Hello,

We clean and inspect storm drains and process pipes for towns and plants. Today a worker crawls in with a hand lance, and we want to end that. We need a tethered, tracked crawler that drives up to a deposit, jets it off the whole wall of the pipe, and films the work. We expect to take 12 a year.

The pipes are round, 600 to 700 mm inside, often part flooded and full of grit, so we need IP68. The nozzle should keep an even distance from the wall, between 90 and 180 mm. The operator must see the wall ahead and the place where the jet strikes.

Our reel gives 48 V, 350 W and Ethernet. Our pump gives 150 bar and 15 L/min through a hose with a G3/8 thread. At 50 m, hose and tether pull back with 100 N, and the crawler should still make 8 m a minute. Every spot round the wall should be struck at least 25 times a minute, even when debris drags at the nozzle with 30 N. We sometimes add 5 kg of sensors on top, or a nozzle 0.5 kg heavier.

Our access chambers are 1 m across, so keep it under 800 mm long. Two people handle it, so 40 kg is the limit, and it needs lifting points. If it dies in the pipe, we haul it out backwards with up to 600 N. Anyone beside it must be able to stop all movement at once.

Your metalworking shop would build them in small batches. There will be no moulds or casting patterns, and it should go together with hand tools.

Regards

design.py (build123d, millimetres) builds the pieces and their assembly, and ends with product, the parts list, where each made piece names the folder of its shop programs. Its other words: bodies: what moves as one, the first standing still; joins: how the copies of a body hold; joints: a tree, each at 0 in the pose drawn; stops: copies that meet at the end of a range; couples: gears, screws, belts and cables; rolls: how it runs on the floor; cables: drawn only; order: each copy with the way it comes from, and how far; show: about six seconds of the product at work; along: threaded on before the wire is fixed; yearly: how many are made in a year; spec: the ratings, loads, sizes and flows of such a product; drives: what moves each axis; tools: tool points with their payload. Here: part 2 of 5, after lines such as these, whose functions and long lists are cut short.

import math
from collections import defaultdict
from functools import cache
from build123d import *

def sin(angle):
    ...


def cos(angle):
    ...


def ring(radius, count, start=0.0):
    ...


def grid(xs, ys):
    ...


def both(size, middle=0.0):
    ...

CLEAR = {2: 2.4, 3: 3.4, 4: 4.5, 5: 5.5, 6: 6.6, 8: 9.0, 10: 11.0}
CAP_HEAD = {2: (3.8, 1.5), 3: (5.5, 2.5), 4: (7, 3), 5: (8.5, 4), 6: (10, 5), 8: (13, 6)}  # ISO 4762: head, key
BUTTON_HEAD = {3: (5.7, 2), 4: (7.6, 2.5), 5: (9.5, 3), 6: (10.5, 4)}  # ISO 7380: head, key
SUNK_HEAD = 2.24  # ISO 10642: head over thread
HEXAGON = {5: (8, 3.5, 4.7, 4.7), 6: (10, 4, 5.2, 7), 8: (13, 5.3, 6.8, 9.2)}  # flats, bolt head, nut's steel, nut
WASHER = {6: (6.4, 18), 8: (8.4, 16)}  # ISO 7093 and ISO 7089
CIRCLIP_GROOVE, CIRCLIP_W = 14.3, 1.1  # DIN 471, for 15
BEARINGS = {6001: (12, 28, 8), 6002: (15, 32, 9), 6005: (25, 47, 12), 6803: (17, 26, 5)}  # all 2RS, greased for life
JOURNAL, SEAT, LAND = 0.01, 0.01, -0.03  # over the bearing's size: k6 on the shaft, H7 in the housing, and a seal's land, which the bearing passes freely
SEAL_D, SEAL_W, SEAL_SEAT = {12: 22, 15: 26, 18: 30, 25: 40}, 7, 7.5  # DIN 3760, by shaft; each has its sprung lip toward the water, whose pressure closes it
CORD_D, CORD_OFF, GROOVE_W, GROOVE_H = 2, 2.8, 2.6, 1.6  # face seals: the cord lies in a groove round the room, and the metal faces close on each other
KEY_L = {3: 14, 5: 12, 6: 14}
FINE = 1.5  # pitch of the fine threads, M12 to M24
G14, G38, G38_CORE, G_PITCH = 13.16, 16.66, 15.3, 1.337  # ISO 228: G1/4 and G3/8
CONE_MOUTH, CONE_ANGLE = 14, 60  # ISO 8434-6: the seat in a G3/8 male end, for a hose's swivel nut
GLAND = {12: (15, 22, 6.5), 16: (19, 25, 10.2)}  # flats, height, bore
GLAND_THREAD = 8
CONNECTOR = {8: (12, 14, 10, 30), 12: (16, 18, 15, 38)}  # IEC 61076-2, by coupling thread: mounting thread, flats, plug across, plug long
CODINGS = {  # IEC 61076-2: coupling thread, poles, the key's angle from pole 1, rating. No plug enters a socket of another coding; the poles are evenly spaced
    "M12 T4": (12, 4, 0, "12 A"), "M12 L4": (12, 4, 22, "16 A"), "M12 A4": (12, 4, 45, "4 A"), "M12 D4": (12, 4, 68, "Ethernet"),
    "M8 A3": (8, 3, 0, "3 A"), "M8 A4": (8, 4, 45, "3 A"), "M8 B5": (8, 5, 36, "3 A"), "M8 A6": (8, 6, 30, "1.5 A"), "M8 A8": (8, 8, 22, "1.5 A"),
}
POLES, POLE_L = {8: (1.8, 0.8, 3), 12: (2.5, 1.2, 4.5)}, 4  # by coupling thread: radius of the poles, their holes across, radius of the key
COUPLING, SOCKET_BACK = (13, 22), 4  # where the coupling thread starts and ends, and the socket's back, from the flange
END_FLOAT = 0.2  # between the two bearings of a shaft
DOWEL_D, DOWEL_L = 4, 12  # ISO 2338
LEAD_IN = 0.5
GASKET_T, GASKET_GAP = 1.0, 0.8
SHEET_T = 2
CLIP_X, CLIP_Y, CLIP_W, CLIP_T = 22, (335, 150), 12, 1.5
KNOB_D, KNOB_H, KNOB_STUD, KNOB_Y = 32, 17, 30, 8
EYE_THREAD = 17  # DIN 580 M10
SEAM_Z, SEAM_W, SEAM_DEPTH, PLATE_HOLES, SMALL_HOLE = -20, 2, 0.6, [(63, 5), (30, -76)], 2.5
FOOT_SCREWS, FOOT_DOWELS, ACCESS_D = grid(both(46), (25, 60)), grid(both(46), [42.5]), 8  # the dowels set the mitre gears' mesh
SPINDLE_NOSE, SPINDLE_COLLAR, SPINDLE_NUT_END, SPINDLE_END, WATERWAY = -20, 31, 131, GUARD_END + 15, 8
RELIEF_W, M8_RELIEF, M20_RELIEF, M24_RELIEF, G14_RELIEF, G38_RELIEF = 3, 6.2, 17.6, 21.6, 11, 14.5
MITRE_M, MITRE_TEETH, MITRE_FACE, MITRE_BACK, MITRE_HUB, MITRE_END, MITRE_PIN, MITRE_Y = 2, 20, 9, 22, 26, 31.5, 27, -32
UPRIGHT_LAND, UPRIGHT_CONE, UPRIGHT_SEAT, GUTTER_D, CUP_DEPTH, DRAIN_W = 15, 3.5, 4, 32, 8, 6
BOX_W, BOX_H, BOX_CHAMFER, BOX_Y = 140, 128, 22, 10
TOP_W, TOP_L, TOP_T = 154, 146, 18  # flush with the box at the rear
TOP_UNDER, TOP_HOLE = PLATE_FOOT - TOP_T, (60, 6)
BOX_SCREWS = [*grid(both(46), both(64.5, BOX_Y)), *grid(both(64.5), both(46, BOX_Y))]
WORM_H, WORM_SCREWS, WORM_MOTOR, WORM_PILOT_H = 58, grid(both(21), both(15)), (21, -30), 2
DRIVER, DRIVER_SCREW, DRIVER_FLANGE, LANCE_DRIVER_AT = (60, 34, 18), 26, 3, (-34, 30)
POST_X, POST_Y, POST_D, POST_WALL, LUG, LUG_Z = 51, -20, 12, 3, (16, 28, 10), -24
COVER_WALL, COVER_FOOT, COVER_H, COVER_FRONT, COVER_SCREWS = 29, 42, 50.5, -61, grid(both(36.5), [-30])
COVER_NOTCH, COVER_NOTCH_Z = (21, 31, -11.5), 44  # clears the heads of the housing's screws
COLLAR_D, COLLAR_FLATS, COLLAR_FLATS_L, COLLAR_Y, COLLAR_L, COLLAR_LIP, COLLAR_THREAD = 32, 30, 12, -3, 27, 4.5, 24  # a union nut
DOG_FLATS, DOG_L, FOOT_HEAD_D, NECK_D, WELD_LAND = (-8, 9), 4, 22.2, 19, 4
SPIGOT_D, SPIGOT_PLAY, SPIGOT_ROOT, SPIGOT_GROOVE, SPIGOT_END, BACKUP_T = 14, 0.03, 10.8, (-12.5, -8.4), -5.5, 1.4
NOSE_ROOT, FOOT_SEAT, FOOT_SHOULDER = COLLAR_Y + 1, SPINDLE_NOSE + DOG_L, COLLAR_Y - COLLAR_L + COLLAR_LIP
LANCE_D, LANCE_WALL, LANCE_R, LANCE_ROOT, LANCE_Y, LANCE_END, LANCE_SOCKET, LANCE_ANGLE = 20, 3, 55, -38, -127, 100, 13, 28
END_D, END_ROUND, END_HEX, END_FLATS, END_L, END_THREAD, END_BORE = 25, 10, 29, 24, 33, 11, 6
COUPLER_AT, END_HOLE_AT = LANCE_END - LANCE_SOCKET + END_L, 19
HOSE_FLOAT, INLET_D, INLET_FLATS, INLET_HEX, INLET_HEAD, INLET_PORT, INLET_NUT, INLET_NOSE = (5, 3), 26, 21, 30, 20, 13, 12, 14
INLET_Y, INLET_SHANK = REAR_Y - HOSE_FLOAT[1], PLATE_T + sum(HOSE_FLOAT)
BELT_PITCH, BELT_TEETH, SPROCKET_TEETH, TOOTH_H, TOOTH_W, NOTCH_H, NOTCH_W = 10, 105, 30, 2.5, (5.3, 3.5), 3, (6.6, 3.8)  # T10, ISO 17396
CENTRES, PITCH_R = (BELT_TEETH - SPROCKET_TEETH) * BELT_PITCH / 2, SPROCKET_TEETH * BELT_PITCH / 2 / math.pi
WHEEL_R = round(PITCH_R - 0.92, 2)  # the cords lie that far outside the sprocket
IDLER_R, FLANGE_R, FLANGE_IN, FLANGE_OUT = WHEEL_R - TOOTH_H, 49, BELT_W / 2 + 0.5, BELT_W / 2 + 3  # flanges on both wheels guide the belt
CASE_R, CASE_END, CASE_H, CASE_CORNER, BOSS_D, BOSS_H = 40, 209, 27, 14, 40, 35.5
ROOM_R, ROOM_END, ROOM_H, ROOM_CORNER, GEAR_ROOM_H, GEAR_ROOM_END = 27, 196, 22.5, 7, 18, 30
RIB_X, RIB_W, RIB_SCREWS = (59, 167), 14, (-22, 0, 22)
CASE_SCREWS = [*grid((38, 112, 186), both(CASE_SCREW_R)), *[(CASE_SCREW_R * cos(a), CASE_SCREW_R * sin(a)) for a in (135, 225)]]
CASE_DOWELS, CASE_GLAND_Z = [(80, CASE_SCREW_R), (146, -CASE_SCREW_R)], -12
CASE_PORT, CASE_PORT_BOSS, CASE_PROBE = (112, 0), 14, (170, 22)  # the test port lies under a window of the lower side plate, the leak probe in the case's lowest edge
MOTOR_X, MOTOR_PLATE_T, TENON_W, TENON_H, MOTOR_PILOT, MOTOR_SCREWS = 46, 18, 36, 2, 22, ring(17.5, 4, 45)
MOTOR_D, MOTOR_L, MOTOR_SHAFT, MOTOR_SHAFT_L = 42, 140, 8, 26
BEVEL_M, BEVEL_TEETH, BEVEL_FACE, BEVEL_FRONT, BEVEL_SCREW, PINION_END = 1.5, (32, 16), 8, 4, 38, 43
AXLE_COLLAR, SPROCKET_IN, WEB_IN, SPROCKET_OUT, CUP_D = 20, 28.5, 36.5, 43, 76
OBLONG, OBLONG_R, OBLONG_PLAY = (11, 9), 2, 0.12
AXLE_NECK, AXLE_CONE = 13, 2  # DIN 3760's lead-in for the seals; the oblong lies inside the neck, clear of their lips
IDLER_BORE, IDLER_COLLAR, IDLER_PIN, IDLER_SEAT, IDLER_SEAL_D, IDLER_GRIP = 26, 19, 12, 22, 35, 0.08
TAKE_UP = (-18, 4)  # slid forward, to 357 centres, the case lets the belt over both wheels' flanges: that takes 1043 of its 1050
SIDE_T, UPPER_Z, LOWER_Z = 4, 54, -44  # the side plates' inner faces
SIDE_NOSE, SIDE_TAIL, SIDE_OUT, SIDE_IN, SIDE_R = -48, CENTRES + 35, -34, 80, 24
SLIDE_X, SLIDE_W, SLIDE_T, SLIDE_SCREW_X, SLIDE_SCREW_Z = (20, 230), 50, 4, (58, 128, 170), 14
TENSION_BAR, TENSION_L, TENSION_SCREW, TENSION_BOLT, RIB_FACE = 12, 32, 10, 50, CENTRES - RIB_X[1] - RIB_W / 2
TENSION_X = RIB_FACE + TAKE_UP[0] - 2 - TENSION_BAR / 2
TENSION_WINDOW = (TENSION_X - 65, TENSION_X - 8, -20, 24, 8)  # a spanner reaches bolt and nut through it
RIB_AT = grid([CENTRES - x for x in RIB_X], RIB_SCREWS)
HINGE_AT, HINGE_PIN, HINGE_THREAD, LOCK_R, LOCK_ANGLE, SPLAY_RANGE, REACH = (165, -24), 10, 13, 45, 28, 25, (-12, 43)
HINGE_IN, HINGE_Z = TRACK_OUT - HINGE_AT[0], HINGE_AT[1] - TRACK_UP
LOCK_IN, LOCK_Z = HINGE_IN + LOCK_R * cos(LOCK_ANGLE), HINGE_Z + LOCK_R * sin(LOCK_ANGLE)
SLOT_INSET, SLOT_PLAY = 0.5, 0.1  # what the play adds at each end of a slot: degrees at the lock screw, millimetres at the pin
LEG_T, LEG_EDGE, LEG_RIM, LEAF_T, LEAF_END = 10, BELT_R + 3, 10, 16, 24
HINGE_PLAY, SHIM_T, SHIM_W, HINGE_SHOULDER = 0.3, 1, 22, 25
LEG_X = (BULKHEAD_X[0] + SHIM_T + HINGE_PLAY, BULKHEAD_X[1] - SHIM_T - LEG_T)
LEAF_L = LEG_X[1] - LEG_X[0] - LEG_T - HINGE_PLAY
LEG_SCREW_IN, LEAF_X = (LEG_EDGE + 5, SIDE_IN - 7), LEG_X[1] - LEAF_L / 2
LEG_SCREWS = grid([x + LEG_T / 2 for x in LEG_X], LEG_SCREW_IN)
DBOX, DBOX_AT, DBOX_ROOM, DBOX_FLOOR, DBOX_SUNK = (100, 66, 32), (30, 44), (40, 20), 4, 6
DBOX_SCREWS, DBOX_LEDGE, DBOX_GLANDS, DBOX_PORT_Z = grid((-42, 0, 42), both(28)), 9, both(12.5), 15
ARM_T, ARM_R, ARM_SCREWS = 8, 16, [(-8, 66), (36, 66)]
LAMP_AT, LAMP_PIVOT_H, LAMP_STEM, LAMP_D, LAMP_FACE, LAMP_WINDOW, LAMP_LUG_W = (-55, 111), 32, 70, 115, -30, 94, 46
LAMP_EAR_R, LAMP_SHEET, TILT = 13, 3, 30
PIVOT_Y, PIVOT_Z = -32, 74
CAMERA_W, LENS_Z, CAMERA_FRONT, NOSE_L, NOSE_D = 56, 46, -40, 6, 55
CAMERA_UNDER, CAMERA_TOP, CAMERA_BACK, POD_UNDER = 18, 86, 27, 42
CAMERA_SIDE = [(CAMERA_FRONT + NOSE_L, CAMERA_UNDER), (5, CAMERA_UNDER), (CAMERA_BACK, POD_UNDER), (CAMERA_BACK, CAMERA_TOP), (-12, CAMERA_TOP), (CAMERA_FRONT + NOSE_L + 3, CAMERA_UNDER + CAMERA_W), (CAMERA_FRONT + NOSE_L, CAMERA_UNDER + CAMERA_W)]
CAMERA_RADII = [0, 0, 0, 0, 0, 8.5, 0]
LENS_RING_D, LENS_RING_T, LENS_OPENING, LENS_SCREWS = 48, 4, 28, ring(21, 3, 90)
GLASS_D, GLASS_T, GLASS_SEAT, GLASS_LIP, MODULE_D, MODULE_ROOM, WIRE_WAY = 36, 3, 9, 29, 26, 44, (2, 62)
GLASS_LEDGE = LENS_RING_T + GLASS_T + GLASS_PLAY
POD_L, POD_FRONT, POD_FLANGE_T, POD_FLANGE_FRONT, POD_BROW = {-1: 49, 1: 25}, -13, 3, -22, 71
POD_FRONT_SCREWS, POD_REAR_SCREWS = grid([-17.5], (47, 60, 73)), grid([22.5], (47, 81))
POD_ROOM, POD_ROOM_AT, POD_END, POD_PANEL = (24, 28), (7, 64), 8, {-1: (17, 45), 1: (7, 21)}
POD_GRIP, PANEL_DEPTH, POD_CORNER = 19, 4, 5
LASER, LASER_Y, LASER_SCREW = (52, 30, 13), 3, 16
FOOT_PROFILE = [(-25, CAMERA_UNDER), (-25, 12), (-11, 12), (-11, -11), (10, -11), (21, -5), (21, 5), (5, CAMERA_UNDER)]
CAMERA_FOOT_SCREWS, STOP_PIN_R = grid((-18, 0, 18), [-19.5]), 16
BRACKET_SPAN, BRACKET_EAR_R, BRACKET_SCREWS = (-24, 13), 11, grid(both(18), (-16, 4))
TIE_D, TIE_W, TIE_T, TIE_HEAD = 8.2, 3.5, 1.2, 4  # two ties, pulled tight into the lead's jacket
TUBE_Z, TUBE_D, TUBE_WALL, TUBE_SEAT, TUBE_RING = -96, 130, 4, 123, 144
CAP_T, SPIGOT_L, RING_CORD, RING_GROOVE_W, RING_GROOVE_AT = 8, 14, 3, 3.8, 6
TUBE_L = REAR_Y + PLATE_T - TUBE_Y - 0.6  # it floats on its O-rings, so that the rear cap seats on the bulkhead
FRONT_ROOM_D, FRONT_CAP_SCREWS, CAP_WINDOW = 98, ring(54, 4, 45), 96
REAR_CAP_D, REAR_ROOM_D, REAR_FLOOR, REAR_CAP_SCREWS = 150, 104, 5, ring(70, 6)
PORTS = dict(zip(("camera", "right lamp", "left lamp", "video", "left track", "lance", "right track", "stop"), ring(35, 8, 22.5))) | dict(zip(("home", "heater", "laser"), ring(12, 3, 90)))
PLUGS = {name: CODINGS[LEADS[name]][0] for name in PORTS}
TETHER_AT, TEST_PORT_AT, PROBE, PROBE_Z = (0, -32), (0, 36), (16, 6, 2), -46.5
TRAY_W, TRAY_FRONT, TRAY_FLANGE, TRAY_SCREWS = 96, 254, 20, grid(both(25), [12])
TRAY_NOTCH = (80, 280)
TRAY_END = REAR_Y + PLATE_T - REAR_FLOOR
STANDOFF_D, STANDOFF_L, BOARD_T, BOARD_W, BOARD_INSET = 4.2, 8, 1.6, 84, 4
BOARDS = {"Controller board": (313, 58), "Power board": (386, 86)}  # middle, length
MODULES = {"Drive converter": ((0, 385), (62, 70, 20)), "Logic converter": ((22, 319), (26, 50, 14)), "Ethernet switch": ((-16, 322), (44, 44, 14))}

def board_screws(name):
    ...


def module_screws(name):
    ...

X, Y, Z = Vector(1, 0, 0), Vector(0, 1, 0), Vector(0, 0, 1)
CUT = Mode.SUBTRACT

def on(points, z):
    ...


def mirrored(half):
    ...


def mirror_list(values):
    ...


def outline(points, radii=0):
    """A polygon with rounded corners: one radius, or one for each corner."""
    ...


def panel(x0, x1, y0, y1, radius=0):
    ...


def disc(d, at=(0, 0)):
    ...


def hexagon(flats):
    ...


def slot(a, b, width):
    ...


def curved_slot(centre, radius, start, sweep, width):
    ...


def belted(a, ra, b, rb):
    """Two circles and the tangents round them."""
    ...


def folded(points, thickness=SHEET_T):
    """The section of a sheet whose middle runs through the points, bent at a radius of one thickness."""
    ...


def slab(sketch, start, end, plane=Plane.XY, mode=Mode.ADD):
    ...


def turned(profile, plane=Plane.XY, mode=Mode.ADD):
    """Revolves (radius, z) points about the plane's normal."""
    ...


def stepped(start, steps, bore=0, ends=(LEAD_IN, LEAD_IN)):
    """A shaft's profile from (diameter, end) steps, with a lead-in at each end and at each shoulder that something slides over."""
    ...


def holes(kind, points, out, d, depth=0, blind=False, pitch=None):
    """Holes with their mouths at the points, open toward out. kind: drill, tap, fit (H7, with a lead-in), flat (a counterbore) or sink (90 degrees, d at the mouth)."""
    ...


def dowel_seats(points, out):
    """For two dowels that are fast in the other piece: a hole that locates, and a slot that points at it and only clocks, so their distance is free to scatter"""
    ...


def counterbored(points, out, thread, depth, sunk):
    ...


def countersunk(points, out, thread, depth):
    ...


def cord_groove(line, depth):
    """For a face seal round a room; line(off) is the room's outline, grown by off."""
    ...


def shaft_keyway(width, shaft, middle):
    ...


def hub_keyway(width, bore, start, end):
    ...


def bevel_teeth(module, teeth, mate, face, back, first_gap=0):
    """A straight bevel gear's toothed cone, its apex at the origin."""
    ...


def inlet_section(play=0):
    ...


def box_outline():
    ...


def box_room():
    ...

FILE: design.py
@cache
def make_box_gasket():
    with BuildPart() as gasket:
        slab(box_outline(), 0, GASKET_T)
        slab(box_room(), 0, GASKET_T, mode=CUT)
        holes("drill", on(BOX_SCREWS, GASKET_T), Z, CLEAR[4], GASKET_T)
    return gasket.part


def drain():
    """From the cup round the mitre gear's hub to the rear edge"""
    return slot((0, MITRE_Y), (0, BOX_Y + BOX_W / 2 + DRAIN_W), DRAIN_W)


@cache
def make_top_plate():
    """A web parts the gearmotor's pilot from the lip seal, whose back rests on it. The seal stands 1 proud of the drained gutter round it, under the mitre gear's hub"""
    with BuildPart() as plate:
        slab(panel(*both(TOP_W / 2), BOX_Y + BOX_W / 2 - TOP_L, BOX_Y + BOX_W / 2, 2), 0, TOP_T)
        slab(drain(), TOP_T - CUP_DEPTH, TOP_T, mode=CUT)
        holes("drill", [(0, MITRE_Y, 0)], -Z, UPRIGHT_LAND + 2, TOP_T)
        holes("fit", [(0, MITRE_Y, 0)], -Z, SEAL_D[UPRIGHT_LAND], WORM_PILOT_H + 0.3, blind=True)
        holes("flat", [(0, MITRE_Y, TOP_T)], Z, GUTTER_D, CUP_DEPTH)
        holes("fit", [(0, MITRE_Y, TOP_T - CUP_DEPTH)], Z, SEAL_D[UPRIGHT_LAND], TOP_T - CUP_DEPTH - UPRIGHT_SEAT, blind=True)
        holes("fit", on(FOOT_DOWELS, TOP_T), Z, DOWEL_D, DOWEL_L / 2, blind=True)
        holes("drill", [(TOP_HOLE[0], BOX_Y + BOX_W / 2 - TOP_L, TOP_HOLE[1])], -Y, SMALL_HOLE, 3, blind=True)
        counterbored(on(BOX_SCREWS, TOP_T), Z, 4, TOP_T, 7)
        counterbored([(x, MITRE_Y + y, TOP_T) for x, y in WORM_SCREWS], Z, 5, TOP_T, 6)
        holes("tap", on(FOOT_SCREWS, TOP_T), Z, 6, 12, blind=True)
        holes("tap", on(grid(both(POST_X), [POST_Y]), TOP_T), Z, 5, 11, blind=True)
        holes("tap", on(COVER_SCREWS, TOP_T), Z, 4, 11, blind=True)
        holes("tap", on(grid([LANCE_DRIVER_AT[0]], both(DRIVER_SCREW, LANCE_DRIVER_AT[1])), 0), -Z, 3, 7, blind=True)
    return plate.part


@cache
def make_mitre_cover():
    """Stands on the top plate and keeps fingers out of the mitre gears. Its front is a flap, bent down from the top"""
    top, (inner, outer, front) = COVER_H - SHEET_T / 2, COVER_NOTCH
    with BuildPart() as cover:
        slab(folded(mirrored([(COVER_FOOT, SHEET_T / 2), (COVER_WALL, SHEET_T / 2), (COVER_WALL, top)])), 0.5, -COVER_FRONT - 1.5 * SHEET_T, Plane.XZ)
        slab(folded([(COVER_FRONT / 2, top), (COVER_FRONT, top), (COVER_FRONT, 0.5)]), *both(COVER_WALL - 1.5 * SHEET_T), Plane.YZ)
        for side in (1, -1):
            slab(panel(side * inner, side * outer, front, 0), COVER_NOTCH_Z, COVER_H + 1, mode=CUT)
        holes("drill", on(COVER_SCREWS, SHEET_T), Z, CLEAR[4], SHEET_T)
    return cover.part


@cache
def make_hub_collar():
    """The union nut: it draws the lance's foot into the spindle, and carries no torque."""
    floor = COLLAR_L - COLLAR_LIP
    with BuildPart() as collar:
        turned(stepped(0, [(COLLAR_D, COLLAR_L)], NECK_D + 0.3, (LEAD_IN, 1)))
        turned(stepped(0, [(COLLAR_THREAD - FINE, floor)], ends=(0, 0)), mode=CUT)
        slab(disc(2 * COLLAR_D) - hexagon(COLLAR_FLATS), COLLAR_L - COLLAR_FLATS_L, COLLAR_L, mode=CUT)
        holes("tap", [(0, 0, 0)], -Z, COLLAR_THREAD, floor - 2 * FINE, pitch=FINE)
    return collar.part


def foot_flats():
    return panel(DOG_FLATS[0] + 0.03, DOG_FLATS[1] - 0.03, *both(COLLAR_D / 2))


@cache
def make_lance_foot():
    """Butt-welded to the lance, with the nut already on its neck. Its O-ring seals in the spindle's bore, on a back-up ring"""
    spigot, bore = SPIGOT_D - SPIGOT_PLAY, LANCE_D / 2 - LANCE_WALL
    with BuildPart() as foot:
        turned(stepped(LANCE_ROOT, [(NECK_D, FOOT_SHOULDER)], WATERWAY, (0, 0)))
        turned(stepped(FOOT_SHOULDER, [(FOOT_HEAD_D, FOOT_SEAT), (spigot, SPIGOT_GROOVE[0]), (SPIGOT_ROOT, SPIGOT_GROOVE[1]), (spigot, SPIGOT_END)], WATERWAY, (0, LEAD_IN)))
        turned(stepped(LANCE_ROOT, [(2 * bore, LANCE_ROOT + WELD_LAND)], ends=(0, 0)), mode=CUT)
        slab(disc(COLLAR_D) - foot_flats(), SPINDLE_NOSE - 0.5, FOOT_SEAT, mode=CUT)
    return foot.part


@cache
def make_lance():
    """From its root along z, then out along x."""
    reach = LANCE_ROOT - LANCE_Y
    with BuildPart() as lance:
        with BuildLine(Plane.XZ):
            FilletPolyline((0, 0), (0, reach), (LANCE_END, reach), radius=LANCE_R)
        with BuildSketch():
            Circle(LANCE_D / 2)
            Circle(LANCE_D / 2 - LANCE_WALL, mode=CUT)
        sweep()
    return lance.part


@cache
def make_lance_end():
    """Socket-welded to the lance."""
    with BuildPart() as end:
        corner = END_FLATS / 2 / cos(30)
        turned([(0, 0), (END_D / 2 - LEAD_IN, 0), (END_D / 2, LEAD_IN), (END_D / 2, END_ROUND), (corner - 0.4, END_ROUND + 1), (corner - 0.4, END_HEX), (END_D / 2 - 3, END_L),
                (G14_RELIEF / 2, END_L), (G14_RELIEF / 2, END_L + 2.5), (G14 / 2, END_L + 2.5), (G14 / 2, END_L + END_THREAD - 1), (G14 / 2 - 1, END_L + END_THREAD), (0, END_L + END_THREAD)])
        turned(stepped(0, [(LANCE_D + 0.2, LANCE_SOCKET)], ends=(0, 0)), mode=CUT)
        slab(disc(2 * END_D) - hexagon(END_FLATS), END_ROUND, END_L, mode=CUT)
        holes("drill", [(0, 0, 0)], -Z, END_BORE, END_L + END_THREAD)
        holes("drill", [(END_FLATS / 2 * cos(150), END_FLATS / 2 * sin(150), END_HOLE_AT)], (cos(150), sin(150), 0), SMALL_HOLE, 2, blind=True)
    return end.part


def cone_depth(d):
    """How far behind its mouth the hose's seat has this diameter."""
    return (CONE_MOUTH - d) / 2 * cos(CONE_ANGLE / 2) / sin(CONE_ANGLE / 2)


@cache
def make_inlet_union():
    """From the shoulder for its stop nut, z to the rear: G3/8 for the supply hose there, and G3/8 with a 60 degree cone for the hose's swivel nut in front"""
    nose, end, corner = -INLET_NUT - INLET_NOSE, INLET_SHANK + INLET_HEAD, INLET_HEX / 2 / cos(30)
    with BuildPart() as union:
        turned(stepped(nose, [(G38, -INLET_NUT - RELIEF_W), (G38_RELIEF, -INLET_NUT), (20, -RELIEF_W), (M20_RELIEF, 0), (INLET_D, INLET_SHANK), (round(2 * corner) - 1, end)], WATERWAY, (1, 1)))
        turned([(0, nose), (CONE_MOUTH / 2, nose), (WATERWAY / 2, nose + cone_depth(WATERWAY)), (0, nose + cone_depth(WATERWAY))], mode=CUT)
        turned(stepped(end - INLET_PORT - 3, [(G38_CORE, end)], ends=(0, 0)), mode=CUT)
        slab(disc(2 * INLET_HEX) - inlet_section(), 0, INLET_SHANK, mode=CUT)
        slab(disc(2 * INLET_HEX) - hexagon(INLET_HEX), INLET_SHANK, end, mode=CUT)
        holes("tap", [(0, 0, end)], Z, G38, INLET_PORT, pitch=G_PITCH)
    return union.part


# ================================================================ tracks
def obround(radius, end, corner):
    """Round about the drive axle, square at the motor's end."""
    with BuildSketch() as sketch:
        Circle(radius)
        Rectangle(end, 2 * radius, align=(Align.MIN, Align.CENTER))
        fillet(sketch.vertices().group_by(Axis.X)[-1], corner)
    return sketch.sketch


def cord_line(off):
    return obround(ROOM_R + off, ROOM_END + off, ROOM_CORNER + off)


def case_half(way, rib_top):
    """One half of a track's sealed case, on that side of the split"""
    slab(obround(CASE_R, CASE_END, CASE_CORNER), 0, way * CASE_H)
    slab(disc(BOSS_D), 0, way * BOSS_H)
    for x in RIB_X:
        slab(panel(*both(RIB_W / 2, x), *both(CASE_R - 6), 3), 0, rib_top)
    slab(cord_line(0), 0, way * GEAR_ROOM_H, mode=CUT)
    slab(panel(GEAR_ROOM_END, ROOM_END, *both(ROOM_R), ROOM_CORNER), 0, way * ROOM_H, mode=CUT)
    slab(panel(MOTOR_X - MOTOR_PLATE_T - 0.05, MOTOR_X + 0.05, *both(TENON_W / 2 + 6), 3.5), 0, way * (ROOM_H + TENON_H), mode=CUT)


def case_holes(way, rib_top):
    _, seat, width = BEARINGS[6002]
    holes("drill", [(0, 0, way * GEAR_ROOM_H)], -way * Z, 20, BOSS_H - GEAR_ROOM_H)
    holes("fit", [(0, 0, way * GEAR_ROOM_H)], -way * Z, seat + SEAT, width, blind=True)
    holes("fit", [(0, 0, way * (GEAR_ROOM_H + width))], -way * Z, SEAL_D[15], SEAL_SEAT, blind=True)
    holes("tap", on(grid(RIB_X, RIB_SCREWS), rib_top), way * Z, 5, 10, blind=True)


@cache
def make_track_housing():
    with BuildPart() as housing:
        case_half(1, UPPER_Z)
        cord_groove(cord_line, GROOVE_H)
        case_holes(1, UPPER_Z)
        holes("fit", on(CASE_DOWELS, 0), -Z, DOWEL_D, DOWEL_L / 2, blind=True)
        holes("tap", on(CASE_SCREWS, 0), -Z, 4, 10, blind=True)
        for side in (1, -1):
            holes("tap", [(x, side * CASE_R, SLIDE_SCREW_Z) for x in SLIDE_SCREW_X], side * Y, 4, 8, blind=True)
    return housing.part


@cache
def make_track_cover():
    with BuildPart() as cover:
        case_half(-1, LOWER_Z)
        slab(disc(CASE_PORT_BOSS, CASE_PORT), -CASE_H, -BOSS_H)
        case_holes(-1, LOWER_Z)
        dowel_seats(on(CASE_DOWELS, 0), Z)
        holes("tap", on([CASE_PORT], -BOSS_H), -Z, 5, BOSS_H - ROOM_H)
        counterbored(on(CASE_SCREWS, -CASE_H), -Z, 4, CASE_H, 5)
        holes("tap", [(CASE_END, 0, CASE_GLAND_Z)], X, 12, CASE_END - ROOM_END, pitch=FINE)
    return cover.part


@cache
def make_motor_plate():
    """Carries the bevel pinion's bearing, in line with the gearmotor's pilot. Its tenons are caught between the halves of the case"""
    side, top, tip = ROOM_R - 0.1, GEAR_ROOM_H - 0.5, ROOM_H + TENON_H - 0.05
    quarter, (_, seat, width) = [(side, top), (TENON_W / 2, top), (TENON_W / 2, tip)], BEARINGS[6803]
    with BuildPart() as plate:
        slab(outline(mirrored([*[(x, -y) for x, y in reversed(quarter)], *quarter]), mirror_list(mirror_list([0.5, 4.5, 1]))), 0, MOTOR_PLATE_T)
        holes("fit", [(0, 0, MOTOR_PLATE_T)], Z, seat + SEAT, width, blind=True)
        holes("fit", [(0, 0, MOTOR_PLATE_T)], Z, MOTOR_PILOT, MOTOR_PLATE_T)
        holes("sink", [(0, 0, 0)], -Z, MOTOR_PILOT + 2 * LEAD_IN)
        holes("drill", on(MOTOR_SCREWS, MOTOR_PLATE_T), Z, CLEAR[4], MOTOR_PLATE_T)
        holes("drill", [(-side, 0, MOTOR_X - BEVEL_SCREW)], -X, 5, side - MOTOR_PILOT / 2 + 0.5)  # to the pinion's set screw
    return plate.part


AXLE_END, AXLE_KEY = SPROCKET_OUT - 0.5, BEVEL_FRONT + 1 + KEY_L[5] / 2


def oblong(play=0):
    return panel(*both((OBLONG[0] - play) / 2), *both((OBLONG[1] - play) / 2), OBLONG_R)


@cache
def make_drive_axle():
    """Its seal lands are hardened and ground; a cone of 26 degrees leads each seal onto its land."""
    seat, _, width = BEARINGS[6002]
    land, land_end = seat + LAND, WEB_IN - AXLE_CONE
    end = [(land / 2, land_end), (AXLE_NECK / 2, WEB_IN), (AXLE_NECK / 2, AXLE_END), (0, AXLE_END), (0, land_end)]
    with BuildPart() as axle:
        turned(stepped(-land_end, [(land, -GEAR_ROOM_H - width), (seat + JOURNAL, -GEAR_ROOM_H), (AXLE_COLLAR, BEVEL_FRONT), (seat + JOURNAL, GEAR_ROOM_H + width), (land, land_end)], ends=(0, 0)))
        shaft_keyway(5, seat, AXLE_KEY)
        for way in (1, -1):
            turned([(r, way * z) for r, z in end])
            slab(disc(AXLE_COLLAR) - oblong(OBLONG_PLAY), way * WEB_IN, way * AXLE_END, mode=CUT)
            holes("tap", [(0, 0, way * AXLE_END)], way * Z, 6, 12, blind=True)
    return axle.part


def tooth(widths, height):
    """A tooth of the belt or its notch in the sprocket, from the sprocket's rim on the x axis."""
    foot, tip = widths
    return outline([(-height, -tip / 2), (0, -foot / 2), (1, -foot / 2), (1, foot / 2), (0, foot / 2), (-height, tip / 2)])


@cache
def make_sprocket():
    """One of the two halves that carry the belt's edges."""
    with BuildPart() as sprocket:
        turned([(0, WEB_IN), (CUP_D / 2, WEB_IN), (CUP_D / 2, SPROCKET_IN), (WHEEL_R, SPROCKET_IN), (WHEEL_R, FLANGE_IN), (FLANGE_R, FLANGE_IN), (FLANGE_R, FLANGE_OUT),
                (CUP_D / 2, FLANGE_OUT), (CUP_D / 2, SPROCKET_OUT), (0, SPROCKET_OUT)])
        with BuildSketch(Plane.XY.offset(SPROCKET_IN)):
            with PolarLocations(WHEEL_R, SPROCKET_TEETH):
                add(tooth(NOTCH_W, NOTCH_H))
        extrude(amount=FLANGE_IN - SPROCKET_IN, mode=CUT)
        slab(oblong(), WEB_IN, SPROCKET_OUT, mode=CUT)
    return sprocket.part


@cache
def make_idler():
    """The tips of the belt's teeth run on it, between its flanges. Each bearing lies in grease behind a lip seal."""
    seat, seal, floor = (BEARINGS[6002][1] - IDLER_GRIP) / 2, IDLER_SEAL_D / 2, FLANGE_OUT - SEAL_SEAT
    bore = [(IDLER_BORE / 2, IDLER_SEAT), (seat, IDLER_SEAT), (seat, floor - LEAD_IN), (seat + LEAD_IN, floor), (seal, floor), (seal, FLANGE_OUT - LEAD_IN), (seal + LEAD_IN, FLANGE_OUT)]
    half = [*bore, (FLANGE_R, FLANGE_OUT), (FLANGE_R, FLANGE_IN), (IDLER_R, FLANGE_IN)]
    with BuildPart() as idler:
        turned([*half, *[(r, -z) for r, z in reversed(half)]])
    return idler.part


CIRCLIP_Z, IDLER_ENDS = IDLER_SEAT + BEARINGS[6002][2] + END_FLOAT / 2, (LOWER_Z - SIDE_T + 0.5, UPPER_Z + SIDE_T - 0.5)


@cache
def make_idler_axle():
    """Its spigots stand in the side plates. It does not turn, so the inner rings slide on it: g6."""
    seat, (low, high) = BEARINGS[6002][0] - JOURNAL, IDLER_ENDS
    with BuildPart() as axle:
        turned(stepped(low, [(IDLER_PIN, LOWER_Z), (seat, -CIRCLIP_Z - CIRCLIP_W), (CIRCLIP_GROOVE, -CIRCLIP_Z), (seat, -IDLER_SEAT), (IDLER_COLLAR, IDLER_SEAT),
                             (seat, CIRCLIP_Z), (CIRCLIP_GROOVE, CIRCLIP_Z + CIRCLIP_W), (seat, UPPER_Z), (IDLER_PIN, high)]))
        for z, out in ((low, -Z), (high, Z)):
            holes("tap", [(0, 0, z)], out, 6, 12, blind=True)
    return axle.part


def side_plate(nose, radii):
    """Outline, with the nose's corners given, the tensioner's window, and the slots in which the case slides."""
    tail = [(SIDE_TAIL, SIDE_OUT), (SIDE_TAIL, -SIDE_OUT), (LEG_X[1] + LEG_T + 4, SIDE_IN)]
    slab(outline([*nose, *tail], [*radii, SIDE_R, SIDE_R, 12]), 0, SIDE_T)
    slab(panel(*TENSION_WINDOW), 0, SIDE_T, mode=CUT)
    for x, y in RIB_AT:
        slab(slot(*grid([x + shift for shift in TAKE_UP], [y]), CLEAR[5]), 0, SIDE_T, mode=CUT)


def side_plate_holes():
    holes("drill", [(0, 0, SIDE_T)], Z, IDLER_PIN + 0.3, SIDE_T)
    holes("drill", on(LEG_SCREWS, SIDE_T), Z, CLEAR[5], SIDE_T)
    holes("drill", on(grid([TENSION_X], both(TENSION_SCREW)), SIDE_T), Z, CLEAR[4], SIDE_T)


@cache
def make_upper_side_plate():
    with BuildPart() as plate:
        side_plate([(SIDE_NOSE, SIDE_IN), (SIDE_NOSE, SIDE_OUT)], [12, 8])
        side_plate_holes()
        holes("drill", on(ARM_SCREWS, SIDE_T), Z, CLEAR[6], SIDE_T)
    return plate.part


@cache
def make_lower_side_plate():
    with BuildPart() as plate:
        side_plate([(DBOX_AT[0] - DBOX[0] / 2 - 2, SIDE_IN), (SIDE_NOSE, 10), (SIDE_NOSE, SIDE_OUT)], [4, 12, SIDE_R])
        for window in ((146, 218, 38, 66), (230, 286, -20, 66)):
            slab(panel(*window, 12), 0, SIDE_T, mode=CUT)
        slab(slot(*grid([CENTRES + shift for shift in TAKE_UP], [0]), WASHER[6][1] + 4), 0, SIDE_T, mode=CUT)
        side_plate_holes()
        holes("tap", [(DBOX_AT[0] + x, DBOX_AT[1] + y, SIDE_T) for x, y in DBOX_SCREWS], Z, 4, SIDE_T)
    return plate.part


SLIDE_LAND, SLIDE_RAMP = 1.5, 30


@cache
def make_slide_rail():
    (start, end), run = SLIDE_X, (SLIDE_T - SLIDE_LAND) * cos(SLIDE_RAMP) / sin(SLIDE_RAMP)
    with BuildPart() as part:
        slab(outline([(start, 0), (end, 0), (end, SLIDE_LAND), (end - run, SLIDE_T), (start + run, SLIDE_T), (start, SLIDE_LAND)]), *both(SLIDE_W / 2))
        countersunk([(x, SLIDE_T, z) for x, z in grid(SLIDE_SCREW_X, both(SLIDE_SCREW_Z))], Y, 4, SLIDE_T)  # two rows, so that it suits either run
    return part.part


@cache
def make_tension_block():
    """Its bolt pushes the case back"""
    with BuildPart() as block:
        Box(TENSION_BAR, TENSION_L, TENSION_BAR)
        holes("tap", [(TENSION_BAR / 2, 0, 0)], X, 5, TENSION_BAR)
        holes("tap", on(grid([0], both(TENSION_SCREW)), TENSION_BAR / 2), Z, 4, TENSION_BAR)
    return block.part


@cache
def make_leg():
    """Spans the side plates; x runs inboard from the track's middle. The ends of the pin's slot stop the slide"""
    pin_end, tail = HINGE_IN + REACH[1], LOCK_IN + REACH[1] + LEG_RIM
    under = [(LEG_EDGE, LOWER_Z), (SIDE_IN, LOWER_Z), (SIDE_IN + 16, HINGE_Z - LEG_RIM), (pin_end + 6, HINGE_Z - LEG_RIM), (pin_end + 17, LOCK_Z - LEG_RIM), (tail, LOCK_Z - LEG_RIM)]
    over = [(tail, LOCK_Z + LEG_RIM), (SIDE_IN + 12, LOCK_Z + LEG_RIM), (SIDE_IN, UPPER_Z), (LEG_EDGE, UPPER_Z)]
    with BuildPart() as leg:
        slab(outline([*under, *over], [1, 1, 8, 8, 8, 9, 9, 8, 1, 1]), 0, LEG_T)
        slab(slot((HINGE_IN + REACH[0] + SLOT_PLAY, HINGE_Z), (pin_end - SLOT_PLAY, HINGE_Z), HINGE_PIN + 2 * SLOT_PLAY), 0, LEG_T, mode=CUT)
        slab(slot(*grid([LOCK_IN + shift for shift in REACH], [LOCK_Z]), 8.4), 0, LEG_T, mode=CUT)
        for y, out in ((UPPER_Z, Y), (LOWER_Z, -Y)):
            holes("tap", [(x, y, LEG_T / 2) for x in LEG_SCREW_IN], out, 5, 14, blind=True)
    return leg.part


@cache
def make_hinge_leaf():
    """Lies between a track's legs; x runs from the hinge pins to the lock screws, each of which squeezes a leg and its shim between leaf and bulkhead. Its round corners lead it in"""
    half = LEAF_T / 2
    with BuildPart() as leaf:
        slab(panel(-half, LOCK_R + half, *both(LEAF_L / 2), 2), -half, half)
        slab(panel(0, LOCK_R, *both(LEAF_L / 2 - LEAF_END), 10), -half, half, mode=CUT)
        for way in (1, -1):
            holes("tap", [(x, way * LEAF_L / 2, 0) for x in (0, LOCK_R)], way * Y, 8, 16, blind=True)
    return leaf.part


@cache
def make_hinge_shim():
    """Lies between a leg and its bulkhead, on the pin and the lock screw, and takes the rubbing"""
    with BuildPart() as shim:
        slab(slot((0, 0), (LOCK_R, 0), SHIM_W), 0, SHIM_T)
        holes("drill", [(0, 0, SHIM_T)], Z, HINGE_PIN + 0.3, SHIM_T)
        holes("drill", [(LOCK_R, 0, SHIM_T)], Z, CLEAR[8], SHIM_T)
    return shim.part


def driver_room(off=0):
    return panel(*both(DBOX_ROOM[0] + off), *both(DBOX_ROOM[1] + off), 5.5 + off)


@cache
def make_driver_box():
    """Six screws close its rim on the side plate, over a cord in a groove."""
    l, w, h = DBOX
    with BuildPart() as box:
        slab(panel(*both(l / 2), *both(w / 2), 3), -h, 0)
        slab(driver_room(), DBOX_LEDGE - h, 0, mode=CUT)
        slab(panel(*both(DRIVER_SCREW - 6), *both(DBOX_ROOM[1]), 5.5), DBOX_FLOOR - h, 0, mode=CUT)
        cord_groove(driver_room, -GROOVE_H)
        counterbored(on(DBOX_SCREWS, -h), -Z, 4, h, DBOX_SUNK)
        holes("tap", on(grid(both(DRIVER_SCREW), [0]), DBOX_LEDGE - h), Z, 3, 6, blind=True)
        holes("tap", [(l / 2, y, -DBOX_PORT_Z) for y in DBOX_GLANDS], X, 12, l / 2 - DBOX_ROOM[0] + 3, pitch=FINE)
        holes("tap", [(-l / 2, 0, -DBOX_PORT_Z)], -X, 5, l / 2 - DBOX_ROOM[0])  # test port
    return box.part


@cache
def make_lamp_arm():
    with BuildPart() as arm:
        slab(belted(LAMP_AT, ARM_R + 6, ARM_SCREWS[0], ARM_R - 2), 0, ARM_T)
        slab(slot(*ARM_SCREWS, 2 * ARM_R - 5), 0, ARM_T)
        holes("drill", [(*LAMP_AT, ARM_T)], Z, CLEAR[8], ARM_T)
        holes("drill", on(ARM_SCREWS, ARM_T), Z, CLEAR[6], ARM_T)
    return arm.part


LAMP_GAP = LAMP_LUG_W / 2


def lamp_ear():
    return outline([(-LAMP_EAR_R - 2, -LAMP_PIVOT_H - LAMP_SHEET), (LAMP_EAR_R + 2, -LAMP_PIVOT_H - LAMP_SHEET), (LAMP_EAR_R + 2, LAMP_EAR_R - 2), (-LAMP_EAR_R - 2, LAMP_EAR_R - 2)], [0, 0, LAMP_EAR_R, LAMP_EAR_R])


@cache
def make_lamp_bracket():
    """From the lamp's pivot."""
    with BuildPart() as bracket:
        slab(folded(mirrored([(LAMP_GAP + LAMP_SHEET / 2, LAMP_EAR_R), (LAMP_GAP + LAMP_SHEET / 2, -LAMP_PIVOT_H - LAMP_SHEET / 2)]), LAMP_SHEET), *both(LAMP_PIVOT_H), Plane.YZ)
        slab(lamp_ear(), *both(LAMP_LUG_W), Plane.XZ, Mode.INTERSECT)
        holes("drill", [(0, 0, -LAMP_PIVOT_H)], Z, CLEAR[8], LAMP_SHEET)
        holes("drill", [(0, LAMP_GAP + LAMP_SHEET, 0)], Y, 6.3, 2 * (LAMP_GAP + LAMP_SHEET))
    return bracket.part


# ================================================================ camera
def camera_ear():
    """One ear of the bracket, seen along the pivot; the ends of its slot stop the tilt."""
    low, high = BRACKET_SPAN
    ear = outline([(-PIVOT_Y, low), (-PIVOT_Y, high), (-BRACKET_EAR_R, high), (-BRACKET_EAR_R, -BRACKET_EAR_R + 2), (STOP_PIN_R, low)], [0, 0, BRACKET_EAR_R, BRACKET_EAR_R, 6])
    return ear - curved_slot((0, 0), STOP_PIN_R, -TILT, 2 * TILT, DOWEL_D + 0.3)


@cache
def make_camera_bracket():
    half = CAMERA_W / 2 + SHEET_T / 2
    with BuildPart() as bracket:
        slab(folded(mirrored([(half, -2 * BRACKET_EAR_R), (half, -PIVOT_Y - SHEET_T / 2)])), BRACKET_SPAN[0] - 1, BRACKET_SPAN[1] + 1)
        slab(camera_ear(), *both(CAMERA_W), Plane.YZ, Mode.INTERSECT)
        holes("drill", [(CAMERA_W / 2 + SHEET_T, 0, 0)], X, 6.3, CAMERA_W + 2 * SHEET_T)
        holes("drill", [(x, -PIVOT_Y, z) for x, z in BRACKET_SCREWS], Y, CLEAR[5], SHEET_T)
    return bracket.part

@cache
def make_camera_foot():
    with BuildPart() as foot:
        slab(outline(FOOT_PROFILE, [0.5, 1, 4.5, 11, 10, 3, 3, 0]), *both(CAMERA_W / 2), Plane.YZ)
        holes("drill", [(CAMERA_W / 2, 0, 0)], X, 6.1, CAMERA_W)
        holes("fit", [(CAMERA_W / 2, STOP_PIN_R, 0)], X, DOWEL_D, DOWEL_L - SHEET_T - 0.5, blind=True)
        holes("drill", on(CAMERA_FOOT_SCREWS, CAMERA_UNDER), Z, CLEAR[4], CAMERA_UNDER - FOOT_PROFILE[1][1])
    return foot.part


MODULE_SCREW_Y = CAMERA_FRONT + 30


def glass_groove():
    """The glass rests on the O-ring, which the groove's inner wall holds against the water outside"""
    return disc(GLASS_D + 0.6, (0, LENS_Z)) - disc(GLASS_LIP, (0, LENS_Z))


@cache
def make_camera_body():
    lens = [(0, CAMERA_FRONT, LENS_Z)]
    with BuildPart() as body:
        slab(outline(CAMERA_SIDE, CAMERA_RADII), *both(CAMERA_W / 2), Plane.YZ)
        slab(disc(NOSE_D, (0, LENS_Z)), -CAMERA_FRONT - NOSE_L, -CAMERA_FRONT, Plane.XZ)
        holes("flat", lens, -Y, LENS_RING_D + 0.2, LENS_RING_T)
        holes("flat", lens, -Y, GLASS_D + 0.6, GLASS_LEDGE)
        slab(glass_groove(), -CAMERA_FRONT - GLASS_SEAT, -CAMERA_FRONT - GLASS_LEDGE, Plane.XZ, CUT)
        holes("flat", lens, -Y, MODULE_D + 0.2, MODULE_ROOM)
        holes("tap", [(x, CAMERA_FRONT + LENS_RING_T, LENS_Z + z) for x, z in LENS_SCREWS], -Y, 2, 5.5, blind=True)
        holes("drill", [(CAMERA_W / 2, *WIRE_WAY)], X, 14, CAMERA_W)
        for side in (1, -1):
            holes("tap", [(side * CAMERA_W / 2, y, z) for y, z in (*POD_FRONT_SCREWS, *POD_REAR_SCREWS)], side * X, 3, 7.5, blind=True)
        holes("tap", [(0, CAMERA_BACK, WIRE_WAY[1])], Y, 12, CAMERA_BACK - 2, pitch=FINE)
        holes("tap", on(grid(both(LASER_SCREW), [LASER_Y]), CAMERA_TOP), Z, 4, 11.5, blind=True)
        holes("tap", on(CAMERA_FOOT_SCREWS, CAMERA_UNDER), -Z, 4, 8, blind=True)
        holes("flat", [(0, MODULE_SCREW_Y, CAMERA_UNDER)], -Z, 9.2, 1.2)  # an O-ring on top of the foot seals the set screw's hole
        holes("tap", [(0, MODULE_SCREW_Y, CAMERA_UNDER)], -Z, 4, LENS_Z - CAMERA_UNDER - MODULE_D / 2 + 0.5)
    return body.part


def pod_flange():
    return outline([(POD_FLANGE_FRONT, POD_UNDER), (CAMERA_BACK, POD_UNDER), (CAMERA_BACK, CAMERA_TOP), (POD_FRONT + 4, CAMERA_TOP), (POD_FLANGE_FRONT, POD_BROW + 8)], 2)


def pod_room():
    return panel(*both(POD_ROOM[0] / 2, POD_ROOM_AT[0]), *both(POD_ROOM[1] / 2, POD_ROOM_AT[1]), 5.5)


def pod_panel(side):
    return panel(*[side * x for x in POD_PANEL[side]], POD_UNDER + 4, POD_BROW - 2, 3)


def pod_side():
    return outline([(POD_FRONT, POD_UNDER), (CAMERA_BACK, POD_UNDER), (CAMERA_BACK, CAMERA_TOP), (POD_FRONT + 7, CAMERA_TOP), (POD_FRONT, POD_BROW)], 2)


def pod(side):
    """A side pod, from its flange outward."""
    length = side * POD_L[side]
    slab(pod_flange(), 0, side * POD_FLANGE_T, Plane.YZ)
    slab(pod_side(), side * POD_FLANGE_T, length, Plane.YZ)
    slab(panel(0, length, POD_UNDER, CAMERA_TOP, [0, POD_CORNER, POD_CORNER, 0]), *both(CAMERA_W), Plane.XZ, Mode.INTERSECT)
    slab(pod_room(), 0, length - side * POD_END, Plane.YZ, CUT)
    slab(pod_panel(side), -POD_FRONT - PANEL_DEPTH, -POD_FRONT, Plane.XZ, CUT)
    holes("drill", [(0, y, z) for y, z in POD_FRONT_SCREWS], -side * X, CLEAR[3], POD_FLANGE_T)
    counterbored([(length, y, z) for y, z in POD_REAR_SCREWS], side * X, 3, POD_L[side], POD_L[side] - POD_GRIP)


LEFT_GLAND_X = -26


@cache
def make_left_pod():
    with BuildPart() as part:
        pod(-1)
        holes("tap", [(LEFT_GLAND_X, CAMERA_BACK, POD_ROOM_AT[1])], Y, 16, CAMERA_BACK - POD_ROOM_AT[0] - POD_ROOM[0] / 2 + 1, pitch=FINE)
    return part.part


RIGHT_GLAND = (POD_ROOM_AT[0], POD_ROOM_AT[1] + 5)


@cache
def make_right_pod():
    with BuildPart() as part:
        pod(1)
        holes("tap", [(POD_L[1], *RIGHT_GLAND)], X, 16, POD_END, pitch=FINE)
    return part.part


@cache
def make_pod_gasket():
    with BuildPart() as gasket:
        slab(pod_flange(), 0, GASKET_T)
        slab(pod_room(), 0, GASKET_T, mode=CUT)
        holes("drill", on([*POD_FRONT_SCREWS, *POD_REAR_SCREWS], GASKET_T), Z, CLEAR[3], GASKET_T)
    return gasket.part


@cache
def make_lens_ring():
    with BuildPart() as part:
        inner = LENS_OPENING / 2
        turned([(inner, 0), (LENS_RING_D / 2, 0), (LENS_RING_D / 2, LENS_RING_T), (inner + 3.5, LENS_RING_T), (inner, 1)])
        counterbored(on(LENS_SCREWS, LENS_RING_T), Z, 2, LENS_RING_T, 2)
    return part.part


@cache
def make_cap_plate():
    with BuildPart() as plate:
        slab(panel(*both(LASER[0] / 2), *both(LASER[1] / 2), 2), 0, SHEET_T)
        holes("drill", on(grid(both(LASER_SCREW), [0]), SHEET_T), Z, CLEAR[4], SHEET_T)
    return plate.part


# ================================================================ electronics housing
@cache
def make_tube():
    inner, seat, mouth = TUBE_D / 2 - TUBE_WALL, TUBE_SEAT / 2, SPIGOT_L + 1
    end = [(inner, mouth + 1), (seat, mouth), (seat, 2), (seat + 0.7, 0), (TUBE_D / 2, 0)]
    with BuildPart() as tube:
        turned([*end, *[(r, TUBE_L - z) for r, z in reversed(end)]])
    return tube.part


GROOVE_ROOT = TUBE_SEAT - 1.6 * RING_CORD


def end_cap(flange_d, room_d, floor):
    """From the flange's seat, with the spigot along z."""
    spigot = TUBE_SEAT - 0.1
    turned(stepped(-CAP_T, [(flange_d, 0), (spigot, RING_GROOVE_AT), (GROOVE_ROOT, RING_GROOVE_AT + RING_GROOVE_W), (spigot, SPIGOT_L)]))
    turned(stepped(floor, [(room_d, SPIGOT_L)], ends=(0, 0)), mode=CUT)


@cache
def make_front_cap():
    with BuildPart() as cap:
        end_cap(TUBE_D, FRONT_ROOM_D, 0)
        holes("tap", on(FRONT_CAP_SCREWS, -CAP_T), -Z, 5, 11.5, blind=True)
        for name, (x, z) in PORTS.items():
            holes("tap", [(-x, z, -CAP_T)], -Z, CONNECTOR[PLUGS[name]][0], CAP_T, pitch=FINE)
    return cap.part


@cache
def make_rear_cap():
    with BuildPart() as cap:
        end_cap(REAR_CAP_D, REAR_ROOM_D, REAR_FLOOR)
        holes("drill", on(REAR_CAP_SCREWS, -CAP_T), -Z, CLEAR[5], CAP_T)
        holes("tap", [(*TETHER_AT, -CAP_T)], -Z, 20, CAP_T + REAR_FLOOR, pitch=FINE)
        holes("tap", [(*TEST_PORT_AT, -CAP_T)], -Z, 6, CAP_T + REAR_FLOOR)
        holes("tap", on(TRAY_SCREWS, REAR_FLOOR), Z, 4, 7.5, blind=True)
    return cap.part


def tray_holes():
    """Standoff holes and screw holes in the tray's floor."""
    standoffs = [(x, BOARDS[name][0] + y) for name in BOARDS for x, y in board_screws(name)]
    return standoffs, [(MODULES[name][0][0] + x, MODULES[name][0][1] + y) for name in MODULES for x, y in module_screws(name)]


@cache
def make_tray():
    standoffs, screws = tray_holes()
    with BuildPart() as tray:
        slab(folded([(TRAY_FRONT, -SHEET_T / 2), (TRAY_END - SHEET_T / 2, -SHEET_T / 2), (TRAY_END - SHEET_T / 2, TRAY_FLANGE)]), *both(TRAY_W / 2), Plane.YZ)
        fillet(tray.edges().filter_by(Axis.Y).group_by(Axis.Z)[-1], 6)
        slab(panel(*both(TRAY_NOTCH[0] / 2), TRAY_FRONT - 10, TRAY_NOTCH[1], 6), -SHEET_T, 0, mode=CUT)
        holes("drill", on(standoffs, 0), Z, STANDOFF_D, SHEET_T)
        holes("drill", on(screws, 0), Z, CLEAR[3], SHEET_T)
        holes("drill", [(x, TRAY_END, z) for x, z in TRAY_SCREWS], Y, CLEAR[4], SHEET_T)
    return tray.part


def board(name):
    slab(panel(*both(BOARD_W / 2), *both(BOARDS[name][1] / 2), 2), 0, BOARD_T)
    holes("drill", on(board_screws(name), BOARD_T), Z, 3.2, BOARD_T)


@cache
def make_power_board():
    with BuildPart() as part:
        board("Power board")
    return part.part


@cache
def make_controller_board():
    with BuildPart() as part:
        board("Controller board")
    return part.part


# ================================================================ bought parts
def shank(d, length, start=0):
    tip = min(0.12 * d, 0.6)
    return [(0, -length), (d / 2 - tip, -length), (d / 2, tip - length), (d / 2, start)]


def socket(key, top, depth):
    slab(hexagon(key), top - depth, top, mode=CUT)


@cache
def make_cap_screw(d, length):
    head, key = CAP_HEAD[d]
    with BuildPart() as screw:
        turned([*shank(d, length), (head / 2, 0), (head / 2, 0.9 * d), (head / 2 - 0.1 * d, d), (0, d)])
        socket(key, d, 0.55 * d)
    return screw.part


@cache
def make_button_screw(d, length):
    head, key = BUTTON_HEAD[d]
    with BuildPart() as screw:
        turned([*shank(d, length), (head / 2, 0), (head / 2, 0.08 * d), (0.42 * head, 0.3 * d), (0.7 * key, 0.55 * d), (0, 0.55 * d)])
        socket(key, 0.55 * d, 0.35 * d)
    return screw.part


@cache
def make_countersunk_screw(d, length):
    head = SUNK_HEAD * d
    with BuildPart() as screw:
        turned([*shank(d, length, (d - head) / 2), (head / 2, 0), (0, 0)])
        socket(BUTTON_HEAD[d][1], 0, 0.4 * d)
    return screw.part


@cache
def make_set_screw(d, length):
    with BuildPart() as screw:
        turned([*shank(d, length), (0, 0)])
        socket(d / 2, 0, d / 2)
    return screw.part


@cache
def make_bolt(d, length):
    with BuildPart() as bolt:
        turned([*shank(d, length), (0, 0)])
        slab(hexagon(HEXAGON[d][0]), 0, HEXAGON[d][1])
    return bolt.part


@cache
def make_lock_nut(d):
    flats, _, steel, height = HEXAGON[d]
    with BuildPart() as nut:
        slab(hexagon(flats), 0, steel)
        turned([(0, steel), (0.47 * flats, steel), (0.4 * flats, height), (0, height)])
        slab(disc(d), 0, height, mode=CUT)
    return nut.part


@cache
def make_nut(d):
    with BuildPart() as nut:
        slab(hexagon(HEXAGON[d][0]) - disc(d), 0, HEXAGON[d][2])
    return nut.part


@cache
def make_thin_nut(d):
    with BuildPart() as nut:
        slab(hexagon({8: 13, 20: 30}[d]), 0, d / 2)
        slab(disc(d), 0, d / 2, mode=CUT)
    return nut.part


@cache
def make_sleeve(bore, outside, length):
    """Washers, seal rings, circlips, bushes, standoffs, the glass and the hose."""
    with BuildPart() as sleeve:
        turned(stepped(0, [(outside, length)], bore, (0, 0)))
    return sleeve.part


@cache
def make_pin(length):
    with BuildPart() as pin:
        turned(stepped(0, [(DOWEL_D, length)], ends=(0.4, 0.4)))
    return pin.part


@cache
def make_hinge_pin():
    """ISO 7379 shoulder screw; its shoulder seats on the hinge leaf, and its head stands clear of the bulkhead."""
    head = HINGE_SHOULDER
    with BuildPart() as pin:
        turned(stepped(-HINGE_THREAD, [(8, 0)], ends=(LEAD_IN, 0)))
        turned(stepped(0, [(HINGE_PIN - 0.04, head), (16, head + 7)], ends=(0, LEAD_IN)))
        socket(5, head + 7, 4)
    return pin.part


@cache
def make_e_clip():
    with BuildPart() as clip:
        slab(disc(18.5) - disc(9) - panel(0, 10, *both(3.8)), 0, 1.1)
    return clip.part


@cache
def make_key(width):
    with BuildPart() as key:
        slab(slot(*grid([0], both((KEY_L[width] - width) / 2)), width), 0, width, Plane.YZ)
    return key.part


@cache
def make_bearing_ring(number, outer):
    bore, outside, width = BEARINGS[number]
    split = round(bore + 0.32 * (outside - bore), 1)
    with BuildPart() as part:
        turned(stepped(0, [(outside, width)], split + 0.5, (0.3, 0.3)) if outer else stepped(0, [(split, width)], bore, (0, 0)))
    return part.part


@cache
def make_lip_seal(shaft, outside=None):
    """From its back, with the sprung lip open toward z. Grease fills the room between the lips and round the spring."""
    lip, rim = shaft / 2 - 0.2, (outside or SEAL_D[shaft]) / 2
    with BuildPart() as seal:
        turned([(rim, 0), (rim, SEAL_W), (rim - 1.5, SEAL_W), (rim - 1.5, 2), (lip + 2, 2), (lip + 2, SEAL_W - 1), (lip, SEAL_W - 1.5), (lip + 1, 2), (lip, 0.5), (lip + 1, 0)])
    return seal.part


@cache
def make_o_ring(bore, cord):
    with BuildPart() as part:
        Torus((bore + cord) / 2, cord / 2)
    return part.part


@cache
def make_cord(line):
    path = line(CORD_OFF).face().outer_wire()
    with BuildPart() as cord:
        sweep(Plane(path @ 0, z_dir=path % 0) * disc(CORD_D), path)
    return cord.part


def contacts(coding, play=0):
    """The holes of a socket's poles and key, or, less the play, the pins of its plug."""
    size, poles, key, _ = CODINGS[coding]
    radius, d, key_radius = POLES[size]
    with BuildSketch() as sketch:
        with Locations(*ring(radius, poles), *ring(key_radius, 1, key)):
            Circle((d - play) / 2)
    return sketch.sketch


@cache
def make_panel_socket(coding):
    """From its flange, which lies inside the cap; z points outward."""
    size = CODINGS[coding][0]
    mount, flats, *_ = CONNECTOR[size]
    with BuildPart() as part:
        slab(hexagon(flats), -SOCKET_BACK, 0)
        turned(stepped(0, [(mount, CAP_T), (size, COUPLING[1])], ends=(0, LEAD_IN)))
        slab(contacts(coding), COUPLING[1] - POLE_L - 0.5, COUPLING[1], mode=CUT)
    return part.part


@cache
def make_plug(coding):
    """Moulded to its lead; its coupling nut is drawn as one with it"""
    size = CODINGS[coding][0]
    (*_, d, length), (start, end) = CONNECTOR[size], COUPLING
    with BuildPart() as plug:
        turned(stepped(start, [(d, end + 4), (d - 2, end + 5), (d - 0.5, start + length - 8), (d - 3, start + length)]))
        slab(disc(size), start, end, mode=CUT)
        slab(contacts(coding, 0.1), end - POLE_L, end)
    return plug.part


@cache
def make_gland(d):
    flats, height, bore = GLAND[d]
    with BuildPart() as gland:
        turned([(0, -GLAND_THREAD), (d / 2, -GLAND_THREAD), (d / 2, 5.5), (0.56 * flats, 5.5), (0.56 * flats, height - 5), (0.4 * flats, height), (0, height)])
        slab(hexagon(flats), 0, 3.5)
        slab(disc(bore), -GLAND_THREAD, height, mode=CUT)
    return gland.part


def clip_centre(bore):
    return bore / 2 + CLIP_T + 6, bore / 2 + CLIP_T


@cache
def make_cable_clip(bore):
    """From its screw; the cable runs along y."""
    with BuildPart() as clip:
        slab(disc(bore + 2 * CLIP_T, clip_centre(bore)) + panel(-6, clip_centre(bore)[0] + 1, 0, CLIP_T) - disc(bore, clip_centre(bore)), *both(CLIP_W / 2), Plane.XZ)
        holes("drill", [(0, 0, CLIP_T)], Z, 5.3, CLIP_T)
    return clip.part


@cache
def make_cable_tie():
    with BuildPart() as tie:
        slab(disc(TIE_D + 2 * TIE_T) + panel(0, TIE_D / 2 + TIE_HEAD, *both(TIE_HEAD / 2), 0.5) - disc(TIE_D), *both(TIE_W / 2))
    return tie.part


@cache
def make_eye_bolt():
    with BuildPart() as eye:
        turned([*shank(10, EYE_THREAD), (12.5, 0), (12.5, 3), (7, 8), (0, 8)])
        with Locations(Plane.YZ.shift_origin((0, 0, 23))):
            Torus(17.5, 5)
    return eye.part


@cache
def make_knob():
    with BuildPart() as knob:
        with BuildSketch(Plane.XY.offset(KNOB_H - 11)):
            Circle(KNOB_D / 2)
            with PolarLocations(KNOB_D / 2 + 2, 7):
                Circle(4.5, mode=CUT)
        extrude(amount=11)
        turned([(0, 0), (6.5, 0), (7.5, KNOB_H - 11), (KNOB_D / 2 + 1, KNOB_H - 11), (KNOB_D / 2 + 1, KNOB_H - 3), (KNOB_D / 2 - 4, KNOB_H), (0, KNOB_H)], mode=Mode.INTERSECT)
        turned([(0, 0), (6.5, 0), (7.5, KNOB_H - 11), (0, KNOB_H - 11)])
        slab(disc(6), 0, 8, mode=CUT)
    return knob.part


@cache
def make_knob_stud():
    with BuildPart() as stud:
        turned([*shank(6, KNOB_STUD, 8), (0, 8)])
    return stud.part


@cache
def make_mitre_gear():
    with BuildPart() as gear:
        bevel_teeth(MITRE_M, MITRE_TEETH, MITRE_TEETH, MITRE_FACE, MITRE_BACK)
        slab(disc(MITRE_HUB), MITRE_BACK, MITRE_END)
        slab(disc(12), 0, MITRE_END, mode=CUT)
        holes("drill", [(MITRE_HUB / 2, 0, MITRE_PIN)], X, DOWEL_D, MITRE_HUB)
    return gear.part


@cache
def make_bevel_wheel():
    with BuildPart() as gear:
        bevel_teeth(BEVEL_M, *BEVEL_TEETH, BEVEL_FACE, GEAR_ROOM_H - 1.5)
        slab(disc(AXLE_COLLAR + 3), BEVEL_FRONT, GEAR_ROOM_H - 2)
        slab(disc(AXLE_COLLAR), BEVEL_FRONT, GEAR_ROOM_H - END_FLOAT)
        slab(disc(15 + 2 * JOURNAL), 0, GEAR_ROOM_H, mode=CUT)
        hub_keyway(5, 15, 0, GEAR_ROOM_H)
    return gear.part


@cache
def make_bevel_pinion():
    """Its hub runs in a bearing just behind the teeth, which takes their load off the gearmotor's shaft."""
    hub, _, width = BEARINGS[6803]
    shoulder = MOTOR_X - MOTOR_PLATE_T
    with BuildPart() as gear:
        bevel_teeth(BEVEL_M, *reversed(BEVEL_TEETH), BEVEL_FACE, shoulder - 2, 180 / BEVEL_TEETH[1])
        turned(stepped(shoulder - 2, [(hub + 2.5, shoulder), (hub + JOURNAL, shoulder + width), (hub + LAND, PINION_END)], ends=(0, LEAD_IN)))
        slab(disc(MOTOR_SHAFT), 0, PINION_END, mode=CUT)
        hub_keyway(3, MOTOR_SHAFT, 0, PINION_END)
        holes("tap", [(-hub / 2, 0, BEVEL_SCREW)], -X, 4, 5.5)
    return gear.part
